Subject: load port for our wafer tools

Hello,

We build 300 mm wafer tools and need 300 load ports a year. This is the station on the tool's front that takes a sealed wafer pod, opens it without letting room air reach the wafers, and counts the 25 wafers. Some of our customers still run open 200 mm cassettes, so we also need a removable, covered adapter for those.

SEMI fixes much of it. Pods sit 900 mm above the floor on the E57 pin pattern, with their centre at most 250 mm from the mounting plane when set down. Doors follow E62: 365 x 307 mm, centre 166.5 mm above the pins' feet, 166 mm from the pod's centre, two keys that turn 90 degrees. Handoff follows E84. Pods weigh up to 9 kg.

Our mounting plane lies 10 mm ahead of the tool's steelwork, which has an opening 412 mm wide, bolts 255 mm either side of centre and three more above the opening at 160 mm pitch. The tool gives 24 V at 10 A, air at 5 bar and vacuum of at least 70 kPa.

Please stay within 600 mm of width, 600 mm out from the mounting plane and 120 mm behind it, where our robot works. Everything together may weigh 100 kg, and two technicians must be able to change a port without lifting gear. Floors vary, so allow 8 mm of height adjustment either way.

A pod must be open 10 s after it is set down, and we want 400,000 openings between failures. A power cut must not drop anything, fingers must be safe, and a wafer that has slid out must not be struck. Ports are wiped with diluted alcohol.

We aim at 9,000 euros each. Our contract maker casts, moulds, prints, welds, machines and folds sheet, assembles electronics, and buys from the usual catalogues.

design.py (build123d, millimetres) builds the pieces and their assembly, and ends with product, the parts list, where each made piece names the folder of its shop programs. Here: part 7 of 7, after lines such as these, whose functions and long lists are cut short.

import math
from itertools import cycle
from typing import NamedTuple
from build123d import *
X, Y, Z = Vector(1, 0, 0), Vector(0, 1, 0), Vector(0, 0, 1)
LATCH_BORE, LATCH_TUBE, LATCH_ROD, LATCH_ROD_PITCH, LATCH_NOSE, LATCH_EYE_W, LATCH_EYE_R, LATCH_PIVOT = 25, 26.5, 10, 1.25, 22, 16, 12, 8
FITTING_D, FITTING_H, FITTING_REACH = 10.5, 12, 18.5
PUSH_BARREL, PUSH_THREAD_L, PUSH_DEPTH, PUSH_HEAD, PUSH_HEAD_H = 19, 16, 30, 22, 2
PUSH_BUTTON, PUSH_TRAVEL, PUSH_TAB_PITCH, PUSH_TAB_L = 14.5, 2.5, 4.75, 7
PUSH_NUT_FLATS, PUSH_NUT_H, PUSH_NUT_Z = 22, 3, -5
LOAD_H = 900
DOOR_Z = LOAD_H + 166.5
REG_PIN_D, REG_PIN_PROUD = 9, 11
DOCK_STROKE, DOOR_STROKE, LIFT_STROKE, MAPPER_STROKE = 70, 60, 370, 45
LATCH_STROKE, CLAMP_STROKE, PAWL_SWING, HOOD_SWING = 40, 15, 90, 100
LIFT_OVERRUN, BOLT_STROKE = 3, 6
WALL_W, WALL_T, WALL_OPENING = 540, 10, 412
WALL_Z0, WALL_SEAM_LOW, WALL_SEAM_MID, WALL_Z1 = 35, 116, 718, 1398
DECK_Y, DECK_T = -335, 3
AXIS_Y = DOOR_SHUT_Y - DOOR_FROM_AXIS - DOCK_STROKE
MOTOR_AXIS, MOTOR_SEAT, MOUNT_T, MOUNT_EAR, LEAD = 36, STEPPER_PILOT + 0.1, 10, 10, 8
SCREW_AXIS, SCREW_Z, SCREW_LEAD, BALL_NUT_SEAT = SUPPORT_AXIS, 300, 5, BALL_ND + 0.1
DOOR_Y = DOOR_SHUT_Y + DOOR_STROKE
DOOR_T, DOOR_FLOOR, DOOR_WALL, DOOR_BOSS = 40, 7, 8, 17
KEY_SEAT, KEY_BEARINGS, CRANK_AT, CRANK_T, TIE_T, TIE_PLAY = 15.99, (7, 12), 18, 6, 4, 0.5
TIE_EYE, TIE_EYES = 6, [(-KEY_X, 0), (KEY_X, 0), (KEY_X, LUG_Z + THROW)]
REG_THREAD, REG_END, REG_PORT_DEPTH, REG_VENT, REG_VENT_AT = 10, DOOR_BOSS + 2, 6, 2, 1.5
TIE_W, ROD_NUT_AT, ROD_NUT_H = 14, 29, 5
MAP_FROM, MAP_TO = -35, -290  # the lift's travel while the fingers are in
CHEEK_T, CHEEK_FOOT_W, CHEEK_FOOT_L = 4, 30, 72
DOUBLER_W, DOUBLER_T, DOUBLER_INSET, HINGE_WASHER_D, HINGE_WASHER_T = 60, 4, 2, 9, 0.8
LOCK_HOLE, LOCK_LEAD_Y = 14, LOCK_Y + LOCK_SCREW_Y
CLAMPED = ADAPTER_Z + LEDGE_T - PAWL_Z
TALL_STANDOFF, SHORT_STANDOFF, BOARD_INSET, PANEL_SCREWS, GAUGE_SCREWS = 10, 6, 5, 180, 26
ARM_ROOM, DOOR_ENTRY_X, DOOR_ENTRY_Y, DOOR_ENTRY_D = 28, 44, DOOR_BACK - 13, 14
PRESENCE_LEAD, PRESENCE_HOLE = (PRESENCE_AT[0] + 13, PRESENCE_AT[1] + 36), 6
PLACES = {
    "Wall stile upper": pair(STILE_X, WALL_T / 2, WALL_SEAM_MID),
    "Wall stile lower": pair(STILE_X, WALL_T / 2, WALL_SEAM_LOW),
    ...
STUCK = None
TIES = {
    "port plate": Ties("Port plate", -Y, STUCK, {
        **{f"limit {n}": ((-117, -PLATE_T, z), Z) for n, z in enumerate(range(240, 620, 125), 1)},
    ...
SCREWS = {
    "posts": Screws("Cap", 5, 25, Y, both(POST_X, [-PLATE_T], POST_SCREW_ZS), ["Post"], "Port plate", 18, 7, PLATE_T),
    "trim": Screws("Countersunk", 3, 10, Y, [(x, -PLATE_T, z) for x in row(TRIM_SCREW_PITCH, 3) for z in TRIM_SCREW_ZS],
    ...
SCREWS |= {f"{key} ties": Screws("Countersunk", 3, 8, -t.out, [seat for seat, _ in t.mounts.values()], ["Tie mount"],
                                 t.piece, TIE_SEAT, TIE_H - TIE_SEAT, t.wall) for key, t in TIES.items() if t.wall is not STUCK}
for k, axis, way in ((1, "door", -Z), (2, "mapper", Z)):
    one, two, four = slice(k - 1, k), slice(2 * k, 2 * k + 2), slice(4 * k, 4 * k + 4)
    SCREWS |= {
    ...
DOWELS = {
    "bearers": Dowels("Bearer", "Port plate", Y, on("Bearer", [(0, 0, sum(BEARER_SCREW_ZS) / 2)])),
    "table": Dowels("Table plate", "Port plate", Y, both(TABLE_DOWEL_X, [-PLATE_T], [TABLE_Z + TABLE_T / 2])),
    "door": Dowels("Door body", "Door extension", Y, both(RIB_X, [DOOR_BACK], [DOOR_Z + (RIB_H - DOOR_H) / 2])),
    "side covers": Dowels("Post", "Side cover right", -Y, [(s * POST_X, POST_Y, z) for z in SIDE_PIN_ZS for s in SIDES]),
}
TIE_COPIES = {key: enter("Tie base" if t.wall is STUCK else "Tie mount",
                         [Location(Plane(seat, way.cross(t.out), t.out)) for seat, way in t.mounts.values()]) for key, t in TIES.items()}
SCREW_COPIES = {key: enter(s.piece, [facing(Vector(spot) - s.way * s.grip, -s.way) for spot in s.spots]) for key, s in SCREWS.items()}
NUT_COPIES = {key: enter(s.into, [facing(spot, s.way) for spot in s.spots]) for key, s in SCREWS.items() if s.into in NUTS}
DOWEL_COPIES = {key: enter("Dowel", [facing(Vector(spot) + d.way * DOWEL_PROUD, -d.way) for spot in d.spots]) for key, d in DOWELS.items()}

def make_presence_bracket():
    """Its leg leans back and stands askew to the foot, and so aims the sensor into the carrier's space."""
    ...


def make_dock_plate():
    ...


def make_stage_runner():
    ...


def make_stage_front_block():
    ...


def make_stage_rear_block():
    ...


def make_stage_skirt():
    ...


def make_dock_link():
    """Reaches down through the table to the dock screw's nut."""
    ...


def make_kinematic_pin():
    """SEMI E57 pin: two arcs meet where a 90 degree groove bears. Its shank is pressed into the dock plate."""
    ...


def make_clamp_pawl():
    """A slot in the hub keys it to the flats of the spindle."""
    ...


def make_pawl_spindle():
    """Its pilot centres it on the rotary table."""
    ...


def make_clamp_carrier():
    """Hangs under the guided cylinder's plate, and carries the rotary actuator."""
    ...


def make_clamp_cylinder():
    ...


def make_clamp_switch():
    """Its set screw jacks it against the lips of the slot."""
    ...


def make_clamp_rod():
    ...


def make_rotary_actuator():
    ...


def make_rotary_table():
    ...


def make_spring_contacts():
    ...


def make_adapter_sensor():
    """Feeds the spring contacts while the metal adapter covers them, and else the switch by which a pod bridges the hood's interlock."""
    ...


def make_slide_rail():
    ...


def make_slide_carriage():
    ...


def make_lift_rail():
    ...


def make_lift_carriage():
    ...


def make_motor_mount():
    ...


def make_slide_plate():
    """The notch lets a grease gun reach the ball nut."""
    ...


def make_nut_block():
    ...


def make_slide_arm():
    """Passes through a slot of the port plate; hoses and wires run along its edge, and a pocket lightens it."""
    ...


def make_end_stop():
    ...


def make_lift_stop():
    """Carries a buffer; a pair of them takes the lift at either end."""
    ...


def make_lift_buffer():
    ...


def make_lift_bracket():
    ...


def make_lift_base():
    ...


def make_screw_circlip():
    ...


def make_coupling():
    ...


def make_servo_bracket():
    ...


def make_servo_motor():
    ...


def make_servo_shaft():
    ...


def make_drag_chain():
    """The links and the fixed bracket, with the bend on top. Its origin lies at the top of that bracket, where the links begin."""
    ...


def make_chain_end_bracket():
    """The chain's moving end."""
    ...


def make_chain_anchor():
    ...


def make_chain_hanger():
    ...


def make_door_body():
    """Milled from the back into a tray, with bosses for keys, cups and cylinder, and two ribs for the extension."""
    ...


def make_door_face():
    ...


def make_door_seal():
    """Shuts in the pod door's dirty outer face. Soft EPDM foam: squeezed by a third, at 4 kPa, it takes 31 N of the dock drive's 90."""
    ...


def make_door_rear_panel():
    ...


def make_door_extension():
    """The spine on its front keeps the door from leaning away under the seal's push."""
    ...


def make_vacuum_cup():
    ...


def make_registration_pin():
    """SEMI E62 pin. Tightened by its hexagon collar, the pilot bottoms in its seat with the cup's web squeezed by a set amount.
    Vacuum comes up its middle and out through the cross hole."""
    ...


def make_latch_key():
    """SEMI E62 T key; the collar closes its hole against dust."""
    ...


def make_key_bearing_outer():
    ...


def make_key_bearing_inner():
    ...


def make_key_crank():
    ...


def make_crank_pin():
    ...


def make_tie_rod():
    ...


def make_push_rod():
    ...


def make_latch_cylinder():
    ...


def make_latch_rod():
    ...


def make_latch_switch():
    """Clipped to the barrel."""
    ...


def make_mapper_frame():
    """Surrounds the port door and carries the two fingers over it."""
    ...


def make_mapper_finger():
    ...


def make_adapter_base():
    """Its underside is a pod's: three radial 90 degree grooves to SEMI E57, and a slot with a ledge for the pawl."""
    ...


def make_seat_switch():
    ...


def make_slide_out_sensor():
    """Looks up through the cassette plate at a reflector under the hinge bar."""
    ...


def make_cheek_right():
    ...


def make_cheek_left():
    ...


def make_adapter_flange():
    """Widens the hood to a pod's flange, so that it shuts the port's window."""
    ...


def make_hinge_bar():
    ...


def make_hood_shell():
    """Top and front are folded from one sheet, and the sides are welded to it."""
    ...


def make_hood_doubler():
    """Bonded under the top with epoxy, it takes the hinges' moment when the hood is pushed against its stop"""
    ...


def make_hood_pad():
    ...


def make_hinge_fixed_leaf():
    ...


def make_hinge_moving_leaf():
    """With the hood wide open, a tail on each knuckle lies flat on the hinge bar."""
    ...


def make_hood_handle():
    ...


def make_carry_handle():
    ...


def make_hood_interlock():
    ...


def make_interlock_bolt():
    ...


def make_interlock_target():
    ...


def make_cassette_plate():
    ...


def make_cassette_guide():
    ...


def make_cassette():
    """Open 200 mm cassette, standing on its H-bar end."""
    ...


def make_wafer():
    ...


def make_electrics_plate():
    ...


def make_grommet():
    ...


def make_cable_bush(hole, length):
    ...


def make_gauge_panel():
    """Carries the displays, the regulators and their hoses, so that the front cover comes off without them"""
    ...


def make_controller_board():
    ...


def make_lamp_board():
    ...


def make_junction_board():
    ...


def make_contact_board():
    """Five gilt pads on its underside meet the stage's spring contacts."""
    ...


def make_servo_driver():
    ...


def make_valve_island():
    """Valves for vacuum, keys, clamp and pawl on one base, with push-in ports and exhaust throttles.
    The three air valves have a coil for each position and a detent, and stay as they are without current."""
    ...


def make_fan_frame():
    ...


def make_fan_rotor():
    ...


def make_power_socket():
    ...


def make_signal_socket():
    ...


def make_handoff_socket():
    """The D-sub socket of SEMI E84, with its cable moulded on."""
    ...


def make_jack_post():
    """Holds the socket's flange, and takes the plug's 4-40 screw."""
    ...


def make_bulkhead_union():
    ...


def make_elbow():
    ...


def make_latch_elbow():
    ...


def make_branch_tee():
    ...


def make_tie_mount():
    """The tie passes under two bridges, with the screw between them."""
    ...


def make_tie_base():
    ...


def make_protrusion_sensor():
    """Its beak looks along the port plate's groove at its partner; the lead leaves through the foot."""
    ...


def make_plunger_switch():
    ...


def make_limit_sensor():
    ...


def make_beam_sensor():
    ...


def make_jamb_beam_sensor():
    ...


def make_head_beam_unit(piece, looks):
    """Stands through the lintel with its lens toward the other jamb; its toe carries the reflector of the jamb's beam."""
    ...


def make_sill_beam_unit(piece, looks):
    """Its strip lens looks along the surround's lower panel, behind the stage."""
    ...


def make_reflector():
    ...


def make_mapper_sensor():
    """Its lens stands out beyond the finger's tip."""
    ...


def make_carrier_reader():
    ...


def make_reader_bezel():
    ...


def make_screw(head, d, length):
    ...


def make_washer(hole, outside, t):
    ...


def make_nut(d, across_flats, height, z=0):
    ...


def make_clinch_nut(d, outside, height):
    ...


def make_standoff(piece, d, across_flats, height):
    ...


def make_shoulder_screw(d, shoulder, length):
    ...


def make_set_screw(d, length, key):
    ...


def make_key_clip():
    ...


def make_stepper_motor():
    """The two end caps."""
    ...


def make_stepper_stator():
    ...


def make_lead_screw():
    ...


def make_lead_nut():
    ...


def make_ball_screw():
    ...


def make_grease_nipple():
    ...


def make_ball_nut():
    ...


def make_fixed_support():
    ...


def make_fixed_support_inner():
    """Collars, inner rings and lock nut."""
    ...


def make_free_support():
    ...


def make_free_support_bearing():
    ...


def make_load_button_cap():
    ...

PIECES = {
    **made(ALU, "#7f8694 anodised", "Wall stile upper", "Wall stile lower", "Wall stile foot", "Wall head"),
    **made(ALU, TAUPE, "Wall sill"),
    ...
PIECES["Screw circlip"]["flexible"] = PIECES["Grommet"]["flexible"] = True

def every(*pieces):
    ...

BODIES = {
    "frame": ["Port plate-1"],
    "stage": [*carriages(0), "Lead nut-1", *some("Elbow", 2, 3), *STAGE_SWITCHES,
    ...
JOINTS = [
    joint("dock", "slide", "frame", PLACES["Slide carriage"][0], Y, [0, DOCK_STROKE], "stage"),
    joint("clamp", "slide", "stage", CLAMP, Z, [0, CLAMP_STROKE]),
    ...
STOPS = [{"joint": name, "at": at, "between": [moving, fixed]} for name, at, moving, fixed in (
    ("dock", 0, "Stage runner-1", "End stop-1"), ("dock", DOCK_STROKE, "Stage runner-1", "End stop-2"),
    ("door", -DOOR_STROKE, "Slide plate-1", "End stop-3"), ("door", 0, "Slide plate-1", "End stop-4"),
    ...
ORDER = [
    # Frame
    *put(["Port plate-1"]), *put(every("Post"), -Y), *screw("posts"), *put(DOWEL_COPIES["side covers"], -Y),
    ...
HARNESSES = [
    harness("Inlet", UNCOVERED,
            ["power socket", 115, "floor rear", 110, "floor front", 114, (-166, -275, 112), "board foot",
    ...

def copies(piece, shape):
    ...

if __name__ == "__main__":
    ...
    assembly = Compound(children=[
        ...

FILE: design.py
        *copies("Load button cap", make_load_button_cap()),  # Load button cap
        *copies("Load button nut", make_nut(PUSH_BARREL + 0.08, PUSH_NUT_FLATS, PUSH_NUT_H, PUSH_NUT_Z)),  # Load button nut
        *copies("Carrier reader", make_carrier_reader()),  # Carrier reader
        *copies("Reader bezel", make_reader_bezel()),  # Reader bezel
        *copies("Presence bracket", make_presence_bracket()),  # Presence bracket
        *copies("Beam sensor", make_beam_sensor()),  # Beam sensor
        *copies("Jamb beam sensor", make_jamb_beam_sensor()),  # Jamb beam sensor
        *copies("Head beam sensor", make_head_beam_unit("Head beam sensor", X)),  # Head beam sensor
        *copies("Head beam light", make_head_beam_unit("Head beam light", -X)),  # Head beam light
        *copies("Sill beam sensor", make_sill_beam_unit("Sill beam sensor", X)),  # Sill beam sensor
        *copies("Sill beam light", make_sill_beam_unit("Sill beam light", -X)),  # Sill beam light
        *copies("Reflector", make_reflector()),  # Reflector
        *copies("Dock plate", make_dock_plate()),  # Dock plate
        *copies("Stage runner", make_stage_runner()),  # Stage runner
        *copies("Stage front block", make_stage_front_block()),  # Stage front block
        *copies("Stage rear block", make_stage_rear_block()),  # Stage rear block
        *copies("Stage skirt", make_stage_skirt()),  # Stage skirt
        *copies("Dock link", make_dock_link()),  # Dock link
        *copies("Kinematic pin", make_kinematic_pin()),  # Kinematic pin
        *copies("Clamp cylinder", make_clamp_cylinder()),  # Clamp cylinder
        *copies("Clamp rod", make_clamp_rod()),  # Clamp rod
        *copies("Clamp switch", make_clamp_switch()),  # Clamp switch
        *copies("Switch set screw", make_set_screw(2, 3, 0.9)),  # Switch set screw
        *copies("Clamp carrier", make_clamp_carrier()),  # Clamp carrier
        *copies("Rotary actuator", make_rotary_actuator()),  # Rotary actuator
        *copies("Rotary table", make_rotary_table()),  # Rotary table
        *copies("Pawl spindle", make_pawl_spindle()),  # Pawl spindle
        *copies("Clamp pawl", make_clamp_pawl()),  # Clamp pawl
        *copies("Plunger switch", make_plunger_switch()),  # Plunger switch
        *copies("Spring contacts", make_spring_contacts()),  # Spring contacts
        *copies("Adapter sensor", make_adapter_sensor()),  # Adapter sensor
        *copies("Slide rail", make_slide_rail()),  # Slide rail
        *copies("Slide carriage", make_slide_carriage()),  # Slide carriage
        *copies("Motor mount", make_motor_mount()),  # Motor mount
        *copies("Stepper motor", make_stepper_motor()),  # Stepper motor
        *copies("Stepper stator", make_stepper_stator()),  # Stepper stator
        *copies("Lead screw", make_lead_screw()),  # Lead screw
        *copies("Lead nut", make_lead_nut()),  # Lead nut
        *copies("Slide plate", make_slide_plate()),  # Slide plate
        *copies("Nut block", make_nut_block()),  # Nut block
        *copies("Slide arm", make_slide_arm()),  # Slide arm
        *copies("End stop", make_end_stop()),  # End stop
        *copies("Limit sensor", make_limit_sensor()),  # Limit sensor
        *copies("Lift rail", make_lift_rail()),  # Lift rail
        *copies("Lift carriage", make_lift_carriage()),  # Lift carriage
        *copies("Lift bracket", make_lift_bracket()),  # Lift bracket
        *copies("Lift base", make_lift_base()),  # Lift base
        *copies("Lift stop", make_lift_stop()),  # Lift stop
        *copies("Lift buffer", make_lift_buffer()),  # Lift buffer
        *copies("Ball screw", make_ball_screw()),  # Ball screw
        *copies("Ball nut", make_ball_nut()),  # Ball nut
        *copies("Grease nipple", make_grease_nipple()),  # Grease nipple
        *copies("Fixed support", make_fixed_support()),  # Fixed support
        *copies("Fixed support inner", make_fixed_support_inner()),  # Fixed support inner
        *copies("Free support", make_free_support()),  # Free support
        *copies("Free support bearing", make_free_support_bearing()),  # Free support bearing
        *copies("Screw circlip", make_screw_circlip()),  # Screw circlip
        *copies("Coupling", make_coupling()),  # Coupling
        *copies("Servo bracket", make_servo_bracket()),  # Servo bracket
        *copies("Servo motor", make_servo_motor()),  # Servo motor
        *copies("Servo shaft", make_servo_shaft()),  # Servo shaft
        *copies("Door body", make_door_body()),  # Door body
        *copies("Door face", make_door_face()),  # Door face
        *copies("Door seal", make_door_seal()),  # Door seal
        *copies("Door rear panel", make_door_rear_panel()),  # Door rear panel
        *copies("Door extension", make_door_extension()),  # Door extension
        *copies("Vacuum cup", make_vacuum_cup()),  # Vacuum cup
        *copies("Registration pin", make_registration_pin()),  # Registration pin
        *copies("Latch key", make_latch_key()),  # Latch key
        *copies("Key bearing outer", make_key_bearing_outer()),  # Key bearing outer
        *copies("Key bearing inner", make_key_bearing_inner()),  # Key bearing inner
        *copies("Key crank", make_key_crank()),  # Key crank
        *copies("Crank pin", make_crank_pin()),  # Crank pin
        *copies("Key clip", make_key_clip()),  # Key clip
        *copies("Tie rod", make_tie_rod()),  # Tie rod
        *copies("Link pin", make_shoulder_screw(TIE_EYE, TIE_T + 2 * TIE_PLAY, 6)),  # Link pin
        *copies("Pivot pin", make_shoulder_screw(LATCH_PIVOT, LATCH_EYE_W, 11)),  # Pivot pin
        *copies("Push rod", make_push_rod()),  # Push rod
        *copies("Latch cylinder", make_latch_cylinder()),  # Latch cylinder
        *copies("Latch rod", make_latch_rod()),  # Latch rod
        *copies("Rod nut", make_nut(LATCH_ROD, 16, ROD_NUT_H)),  # Rod nut
        *copies("Elbow", make_elbow()),  # Elbow
        *copies("Latch elbow", make_latch_elbow()),  # Latch elbow
        *copies("Mapper frame", make_mapper_frame()),  # Mapper frame
        *copies("Mapper finger", make_mapper_finger()),  # Mapper finger
        *copies("Mapper sensor", make_mapper_sensor()),  # Mapper sensor
        *copies("Adapter base", make_adapter_base()),  # Adapter base
        *copies("Contact board", make_contact_board()),  # Contact board
        *copies("Seat switch", make_seat_switch()),  # Seat switch
        *copies("Slide-out sensor", make_slide_out_sensor()),  # Slide-out sensor
        *copies("Cheek bush", make_cable_bush(LOCK_HOLE, CHEEK_T)),  # Cheek bush
        *copies("Deck bush", make_cable_bush(PRESENCE_HOLE, DECK_T)),  # Deck bush
        *copies("Cheek right", make_cheek_right()),  # Cheek right
        *copies("Cheek left", make_cheek_left()),  # Cheek left
        *copies("Adapter flange", make_adapter_flange()),  # Adapter flange
        *copies("Hinge bar", make_hinge_bar()),  # Hinge bar
        *copies("Hood shell", make_hood_shell()),  # Hood shell
        *copies("Hood doubler", make_hood_doubler()),  # Hood doubler
        *copies("Hinge washer", make_washer(4.3, HINGE_WASHER_D, HINGE_WASHER_T)),  # Hinge washer
        *copies("Hood pad", make_hood_pad()),  # Hood pad
        *copies("Hinge fixed leaf", make_hinge_fixed_leaf()),  # Hinge fixed leaf
        *copies("Hinge moving leaf", make_hinge_moving_leaf()),  # Hinge moving leaf
        *copies("Hood handle", make_hood_handle()),  # Hood handle
        *copies("Carry handle", make_carry_handle()),  # Carry handle
        *copies("Hood interlock", make_hood_interlock()),  # Hood interlock
        *copies("Interlock bolt", make_interlock_bolt()),  # Interlock bolt
        *copies("Interlock target", make_interlock_target()),  # Interlock target
        *copies("Cassette plate", make_cassette_plate()),  # Cassette plate
        *copies("Cassette guide", make_cassette_guide()),  # Cassette guide
        *copies("Cassette", make_cassette()),  # Cassette
        *copies("Wafer", make_wafer()),  # Wafer
        *copies("Electrics plate", make_electrics_plate()),  # Electrics plate
        *copies("Board standoff", make_standoff("Board standoff", 3, 5.5, TALL_STANDOFF)),  # Board standoff
        *copies("Controller board", make_controller_board()),  # Controller board
        *copies("Lamp standoff", make_standoff("Lamp standoff", 3, 5.5, SHORT_STANDOFF)),  # Lamp standoff
        *copies("Lamp board", make_lamp_board()),  # Lamp board
        *copies("Junction standoff", make_standoff("Junction standoff", 3, 5.5, SHORT_STANDOFF)),  # Junction standoff
        *copies("Junction board", make_junction_board()),  # Junction board
        *copies("Servo driver", make_servo_driver()),  # Servo driver
        *copies("Valve island", make_valve_island()),  # Valve island
        *copies("Fan frame", make_fan_frame()),  # Fan frame
        *copies("Fan rotor", make_fan_rotor()),  # Fan rotor
        *copies("Power socket", make_power_socket()),  # Power socket
        *copies("Signal socket", make_signal_socket()),  # Signal socket
        *copies("Handoff socket", make_handoff_socket()),  # Handoff socket
        *copies("Jack post", make_jack_post()),  # Jack post
        *copies("Bulkhead union", make_bulkhead_union()),  # Bulkhead union
        *copies("Gauge panel", make_gauge_panel()),  # Gauge panel
        *copies("Protrusion sensor", make_protrusion_sensor()),  # Protrusion sensor
        *copies("Drag chain", make_drag_chain()),  # Drag chain
        *copies("Chain end bracket", make_chain_end_bracket()),  # Chain end bracket
        *copies("Chain anchor", make_chain_anchor()),  # Chain anchor
        *copies("Chain hanger", make_chain_hanger()),  # Chain hanger
        *copies("Latch switch", make_latch_switch()),  # Latch switch
        *copies("Branch tee", make_branch_tee()),  # Branch tee
        *copies("Grommet", make_grommet()),  # Grommet
        *copies("Cable bush", make_cable_bush(DOOR_ENTRY_D, DOOR_WALL + 1)),  # Cable bush
        *copies("Tie mount", make_tie_mount()),  # Tie mount
        *copies("Tie base", make_tie_base()),  # Tie base
        *copies("Clinch nut M4", make_clinch_nut(4, 7.9, 2)),  # Clinch nut M4
        *copies("Clinch nut M3", make_clinch_nut(3, 6.3, 1.5)),  # Clinch nut M3
        *copies("Nut M4", make_nut(4, 7, 3.2)),  # Nut M4
        *copies("Nut M3", make_nut(3, 5.5, 2.4)),  # Nut M3
        *copies("Button screw M3x5", make_screw("Button", 3, 5)),  # Button screw M3x5
        *copies("Button screw M3x6", make_screw("Button", 3, 6)),  # Button screw M3x6
        *copies("Button screw M3x8", make_screw("Button", 3, 8)),  # Button screw M3x8
        *copies("Button screw M3x16", make_screw("Button", 3, 16)),  # Button screw M3x16
        *copies("Button screw M3x20", make_screw("Button", 3, 20)),  # Button screw M3x20
        *copies("Button screw M4x6", make_screw("Button", 4, 6)),  # Button screw M4x6
        *copies("Button screw M4x8", make_screw("Button", 4, 8)),  # Button screw M4x8
        *copies("Button screw M4x10", make_screw("Button", 4, 10)),  # Button screw M4x10
        *copies("Button screw M4x12", make_screw("Button", 4, 12)),  # Button screw M4x12
        *copies("Cap screw M3x8", make_screw("Cap", 3, 8)),  # Cap screw M3x8
        *copies("Cap screw M3x10", make_screw("Cap", 3, 10)),  # Cap screw M3x10
        *copies("Cap screw M3x16", make_screw("Cap", 3, 16)),  # Cap screw M3x16
        *copies("Cap screw M3x25", make_screw("Cap", 3, 25)),  # Cap screw M3x25
        *copies("Cap screw M4x12", make_screw("Cap", 4, 12)),  # Cap screw M4x12
        *copies("Cap screw M4x16", make_screw("Cap", 4, 16)),  # Cap screw M4x16
        *copies("Cap screw M4x25", make_screw("Cap", 4, 25)),  # Cap screw M4x25
        *copies("Cap screw M4x35", make_screw("Cap", 4, 35)),  # Cap screw M4x35
        *copies("Cap screw M5x12", make_screw("Cap", 5, 12)),  # Cap screw M5x12
        *copies("Cap screw M5x16", make_screw("Cap", 5, 16)),  # Cap screw M5x16
        *copies("Cap screw M5x20", make_screw("Cap", 5, 20)),  # Cap screw M5x20
        *copies("Cap screw M5x25", make_screw("Cap", 5, 25)),  # Cap screw M5x25
        *copies("Cap screw M5x40", make_screw("Cap", 5, 40)),  # Cap screw M5x40
        *copies("Cap screw M5x45", make_screw("Cap", 5, 45)),  # Cap screw M5x45
        *copies("Cap screw M6x16", make_screw("Cap", 6, 16)),  # Cap screw M6x16
        *copies("Cap screw M6x20", make_screw("Cap", 6, 20)),  # Cap screw M6x20
        *copies("Cap screw M6x30", make_screw("Cap", 6, 30)),  # Cap screw M6x30
        *copies("Cap screw M6x40", make_screw("Cap", 6, 40)),  # Cap screw M6x40
        *copies("Cap screw M8x16", make_screw("Cap", 8, 16)),  # Cap screw M8x16
        *copies("Cap screw M8x35", make_screw("Cap", 8, 35)),  # Cap screw M8x35
        *copies("Countersunk screw M3x8", make_screw("Countersunk", 3, 8)),  # Countersunk screw M3x8
        *copies("Countersunk screw M3x10", make_screw("Countersunk", 3, 10)),  # Countersunk screw M3x10
        *copies("Countersunk screw M3x12", make_screw("Countersunk", 3, 12)),  # Countersunk screw M3x12
        *copies("Countersunk screw M3x16", make_screw("Countersunk", 3, 16)),  # Countersunk screw M3x16
        *copies("Countersunk screw M4x12", make_screw("Countersunk", 4, 12)),  # Countersunk screw M4x12
        *copies("Countersunk screw M4x16", make_screw("Countersunk", 4, 16)),  # Countersunk screw M4x16
        *copies("Countersunk screw M4x20", make_screw("Countersunk", 4, 20)),  # Countersunk screw M4x20
        *copies("Countersunk screw M5x12", make_screw("Countersunk", 5, 12)),  # Countersunk screw M5x12
        *copies("Countersunk screw M5x20", make_screw("Countersunk", 5, 20)),  # Countersunk screw M5x20
        *copies("Countersunk screw M6x20", make_screw("Countersunk", 6, 20)),  # Countersunk screw M6x20
    ])

    product = {
        "name": "300 mm wafer load port with cassette adapter",
        "yearly": 300,
        "part_of": "wafer tool front end",
        "stands": False,  # it works bolted to the tool; off the wall it stands upright on its four castors, with the feet wound in
        "mounted": every("Wall stile upper", "Wall stile lower", "Wall stile foot", "Wall head"),
        "pieces": PIECES,
        "bodies": BODIES,
        "joins": [
            *[[pin, "Dock plate-1", "press"] for pin in every("Kinematic pin")],
            *[[pin, seat, "press"] for key, pins in DOWEL_COPIES.items() for pin, seat in zip(pins, cycle(every(DOWELS[key].tight)))],
            *[[copy, "Door body-1", "press"] for copy in every("Key bearing outer", "Cable bush")],
            *[[race, f"Latch key-{k // 2 + 1}", "press"] for k, race in enumerate(every("Key bearing inner"))],
            *[[nut, SCREWS[key].through[-1] + "-1", "press"] for key, nuts in NUT_COPIES.items() for nut in nuts if nut.startswith("Clinch")],
            *[[lens, bezel, "press"] for lens, bezel in zip(every("Lamp lens"), every("Lamp bezel"))],
            *[[f"Crank pin-{n}", f"{piece}-{n}", "press"] for n in (1, 2) for piece in ("Key crank", "Latch key")],
            ["Free support bearing-1", "Ball screw-1", "press"],
            ["Coupling-1", "Ball screw-1", "clamp"],
            ["Coupling-1", "Servo shaft-1", "clamp"],
            ["Door seal-1", "Door body-1", "glue"],
            ["Legend pane-1", "Legend strip-1", "glue"],
            *[[foil, seat, "glue"] for foil, seat in zip(every("Reflector"), every("Head beam sensor", "Head beam light", "Hinge bar"))],
            *[[base, f"{t.piece}-1", "glue"] for key, t in TIES.items() if t.wall is STUCK for base in TIE_COPIES[key]],
            *[[f"Display screen-{n}", f"Pressure display-{n}", "glue"] for n in (1, 2)],
            *[[f"Display clip-{n}", f"Pressure display-{n}", "clamp"] for n in (1, 2)],
            ["Hood doubler-1", "Hood shell-1", "glue"],
            ["Hole plug-1", "Top cover-1", "snap"],
            ["Hole plug-2", "Door rear panel-1", "snap"],
            ["Cheek bush-1", "Cheek right-1", "press"],
            ["Deck bush-1", "Deck-1", "press"],
            *[[switch, "Latch cylinder-1", "snap"] for switch in every("Latch switch")],
            *[[wafer, "Cassette-1", "rests"] for wafer in every("Wafer")],
        ],
        "joints": JOINTS,
        "stops": STOPS,
        "loops": [{"between": ["tie rod", body], "at": list(PLACES["Link pin"][k].position), "axis": [0, 1, 0]}
                  for k, body in ((0, "left key"), (2, "latch rod"))],

        "couples": [
            *[{"follows": f"{axis} screw", "drive": axis, "ratio": -360 / LEAD, "between": [f"Lead screw-{n}", f"Lead nut-{n}"], "unit": True}
              for n, axis in enumerate(("dock", "door", "mapper"), 1)],
            {"follows": "lift screw", "drive": "lift", "ratio": -360 / SCREW_LEAD, "between": ["Ball screw-1", "Ball nut-1"], "unit": True},
        ],
        "drives": [
            *[{"joint": axis, "by": [f"Stepper motor-{n}", f"Lead screw-{n}"], "rated": 90, "peak": 90, "speed": 70, "brake": False}
              for n, axis in enumerate(("dock", "door", "mapper"), 1)],
            {"joint": "lift", "by": ["Servo motor-1", "Servo shaft-1"], "rated": 360, "peak": 720, "speed": 250, "brake": True},
            {"joint": "latch", "by": ["Latch cylinder-1", "Latch rod-1"], "rated": 206, "peak": 247, "speed": 80, "brake": False},
            {"joint": "clamp", "by": ["Clamp cylinder-1", "Clamp rod-1"], "rated": 118, "peak": 141, "speed": 75, "brake": False},
            {"joint": "pawl", "by": ["Rotary actuator-1", "Rotary table-1"], "rated": 0.33, "peak": 0.39, "speed": 450, "brake": False},
            {"joint": "hood bolt", "by": ["Hood interlock-1", "Interlock bolt-1"], "rated": 3, "peak": 3, "speed": 100, "brake": False},
            {"joint": "fan", "by": ["Fan frame-1", "Fan rotor-1"], "rated": 0.003, "peak": 0.005, "speed": 18000, "brake": False},
        ],
        "tools": [
            {"on": "Dock plate-1", "at": [0, AXIS_Y, LOAD_H], "payload_kg": 9},
            {"on": "Door face-1", "at": [0, DOOR_Y, DOOR_Z], "payload_kg": 1.5},
        ],
        "carries": [{"on": ["Cassette plate-1"], "newtons": 90}],
        # Supplies, all from the tool: 24 V DC, 8 A peak, at the power socket; air at 5 bar and vacuum at -70 kPa at the two unions.
        # A 10 A fuse guards the inlet. Two force-guided relays in series follow it, each on its own contact of the tool's emergency stop,
        # each read back by its break contact and followed by a soft start. The first feeds, by a 3 A fuse, the three stepper drivers
        # (1.2 A a phase) and the valves, so that stage and door stay held while the hood is open. The second feeds the servo driver (5 A),
        # and only while the hood is locked or a pod stands on the stage. Without that feed the lift's brake is on.
        # A 1.5 A fuse feeds logic (5 V and 3.3 V), sensors, fan, reader and lamp board.
        # The sensors of table, stage and lift plug into a junction board on each, from which one cable runs to the controller.
        # The adapter's guard lock and seat switches reach the stage by spring contacts, which are dead while they lie open.
        # The lock is bridged only if the adapter sensor sees no metal and a pod presses the bridge switch.
        # It is released only with the adapter clamped, the stage undocked and the port door shut.
        # The processor sets each stepper driver's current and stall threshold over one serial wire, and reads them back before a move.
        # A broken hand beam, or a stall that the driver then reports, reverses stage, door or mapper.
        # Stage and door close their last 25 at 25 mm/s and at the current for 50 N. The sill's beam is muted for the stage's last 5.
        # The slide-out sensor feeds the seat switches: with a wafer out of the cassette, the stage doesn't dock and the door doesn't shut.
        # Air goes by its regulator to the valves of clamp, pawl and keys (2 N m each); vacuum goes by its regulator and valve to the two cups.
        # Without current the air valves stay as they were last set and the cups keep sucking, so that neither pod nor door comes loose.
        "cables": [],
        "harnesses": HARNESSES,
        "order": ORDER,
        "show": [
            {"move": {"door": -DOOR_STROKE, "clamp": CLAMP_STROKE}, "seconds": 0.9},
            {"move": {"pawl": PAWL_SWING}, "seconds": 0.3},
            {"move": {"clamp": CLAMPED, "hood bolt": BOLT_STROKE}, "seconds": 0.2},
            {"move": {"hood": 95}, "seconds": 0.7},
            {"move": {"hood": 0, "load button": PUSH_TRAVEL}, "seconds": 0.7},
            {"move": {"hood bolt": 0, "load button": 0}, "seconds": 0.2},
            {"move": {"dock": DOCK_STROKE}, "seconds": 1},
            {"move": {"latch": LATCH_STROKE}, "seconds": 0.5},
            {"move": {"door": 0}, "seconds": 0.9},
            {"move": {"lift": MAP_FROM}, "seconds": 0.3},
            {"move": {"mapper": -MAPPER_STROKE}, "seconds": 0.7},
            {"move": {"lift": MAP_TO}, "seconds": 1.2},
            {"move": {"mapper": 0}, "seconds": 0.7},
            {"move": {"lift": -LIFT_STROKE}, "seconds": 0.5},
        ],
        "spec": {
            "size": [WALL_W, None, WALL_Z1],
            "grams": 77000,  # an estimate: 62 kg of port, 9 of adapter, 6 of wall frame
            "wafer": 300,
            "volts": 24,
            "watts": 150,
            "bar": 5,
            "range_c": [15, 30],
            "flows": [{"of": "air", "bar": -0.7, "in": list((pin * Pos(REG_PIN_D / 2 - 1, 0, REG_VENT_AT)).position),
                       "out": list((fitting * Pos(FITTING_REACH - 1.5, 0, FITTING_H)).position), "bore": 1.8}
                      for pin, fitting in zip(PLACES["Registration pin"], (PLACES["Elbow"][0], PLACES["Branch tee"][0]))],
            "mates": [
                ["Dock plate-1", "load port", [0, AXIS_Y, LOAD_H], [0, 0, 1]],  # takes a pod in place of the adapter
                ["Door face-1", "port door", [0, DOOR_Y, DOOR_Z], [0, -1, 0]],
            ],
        },
    }
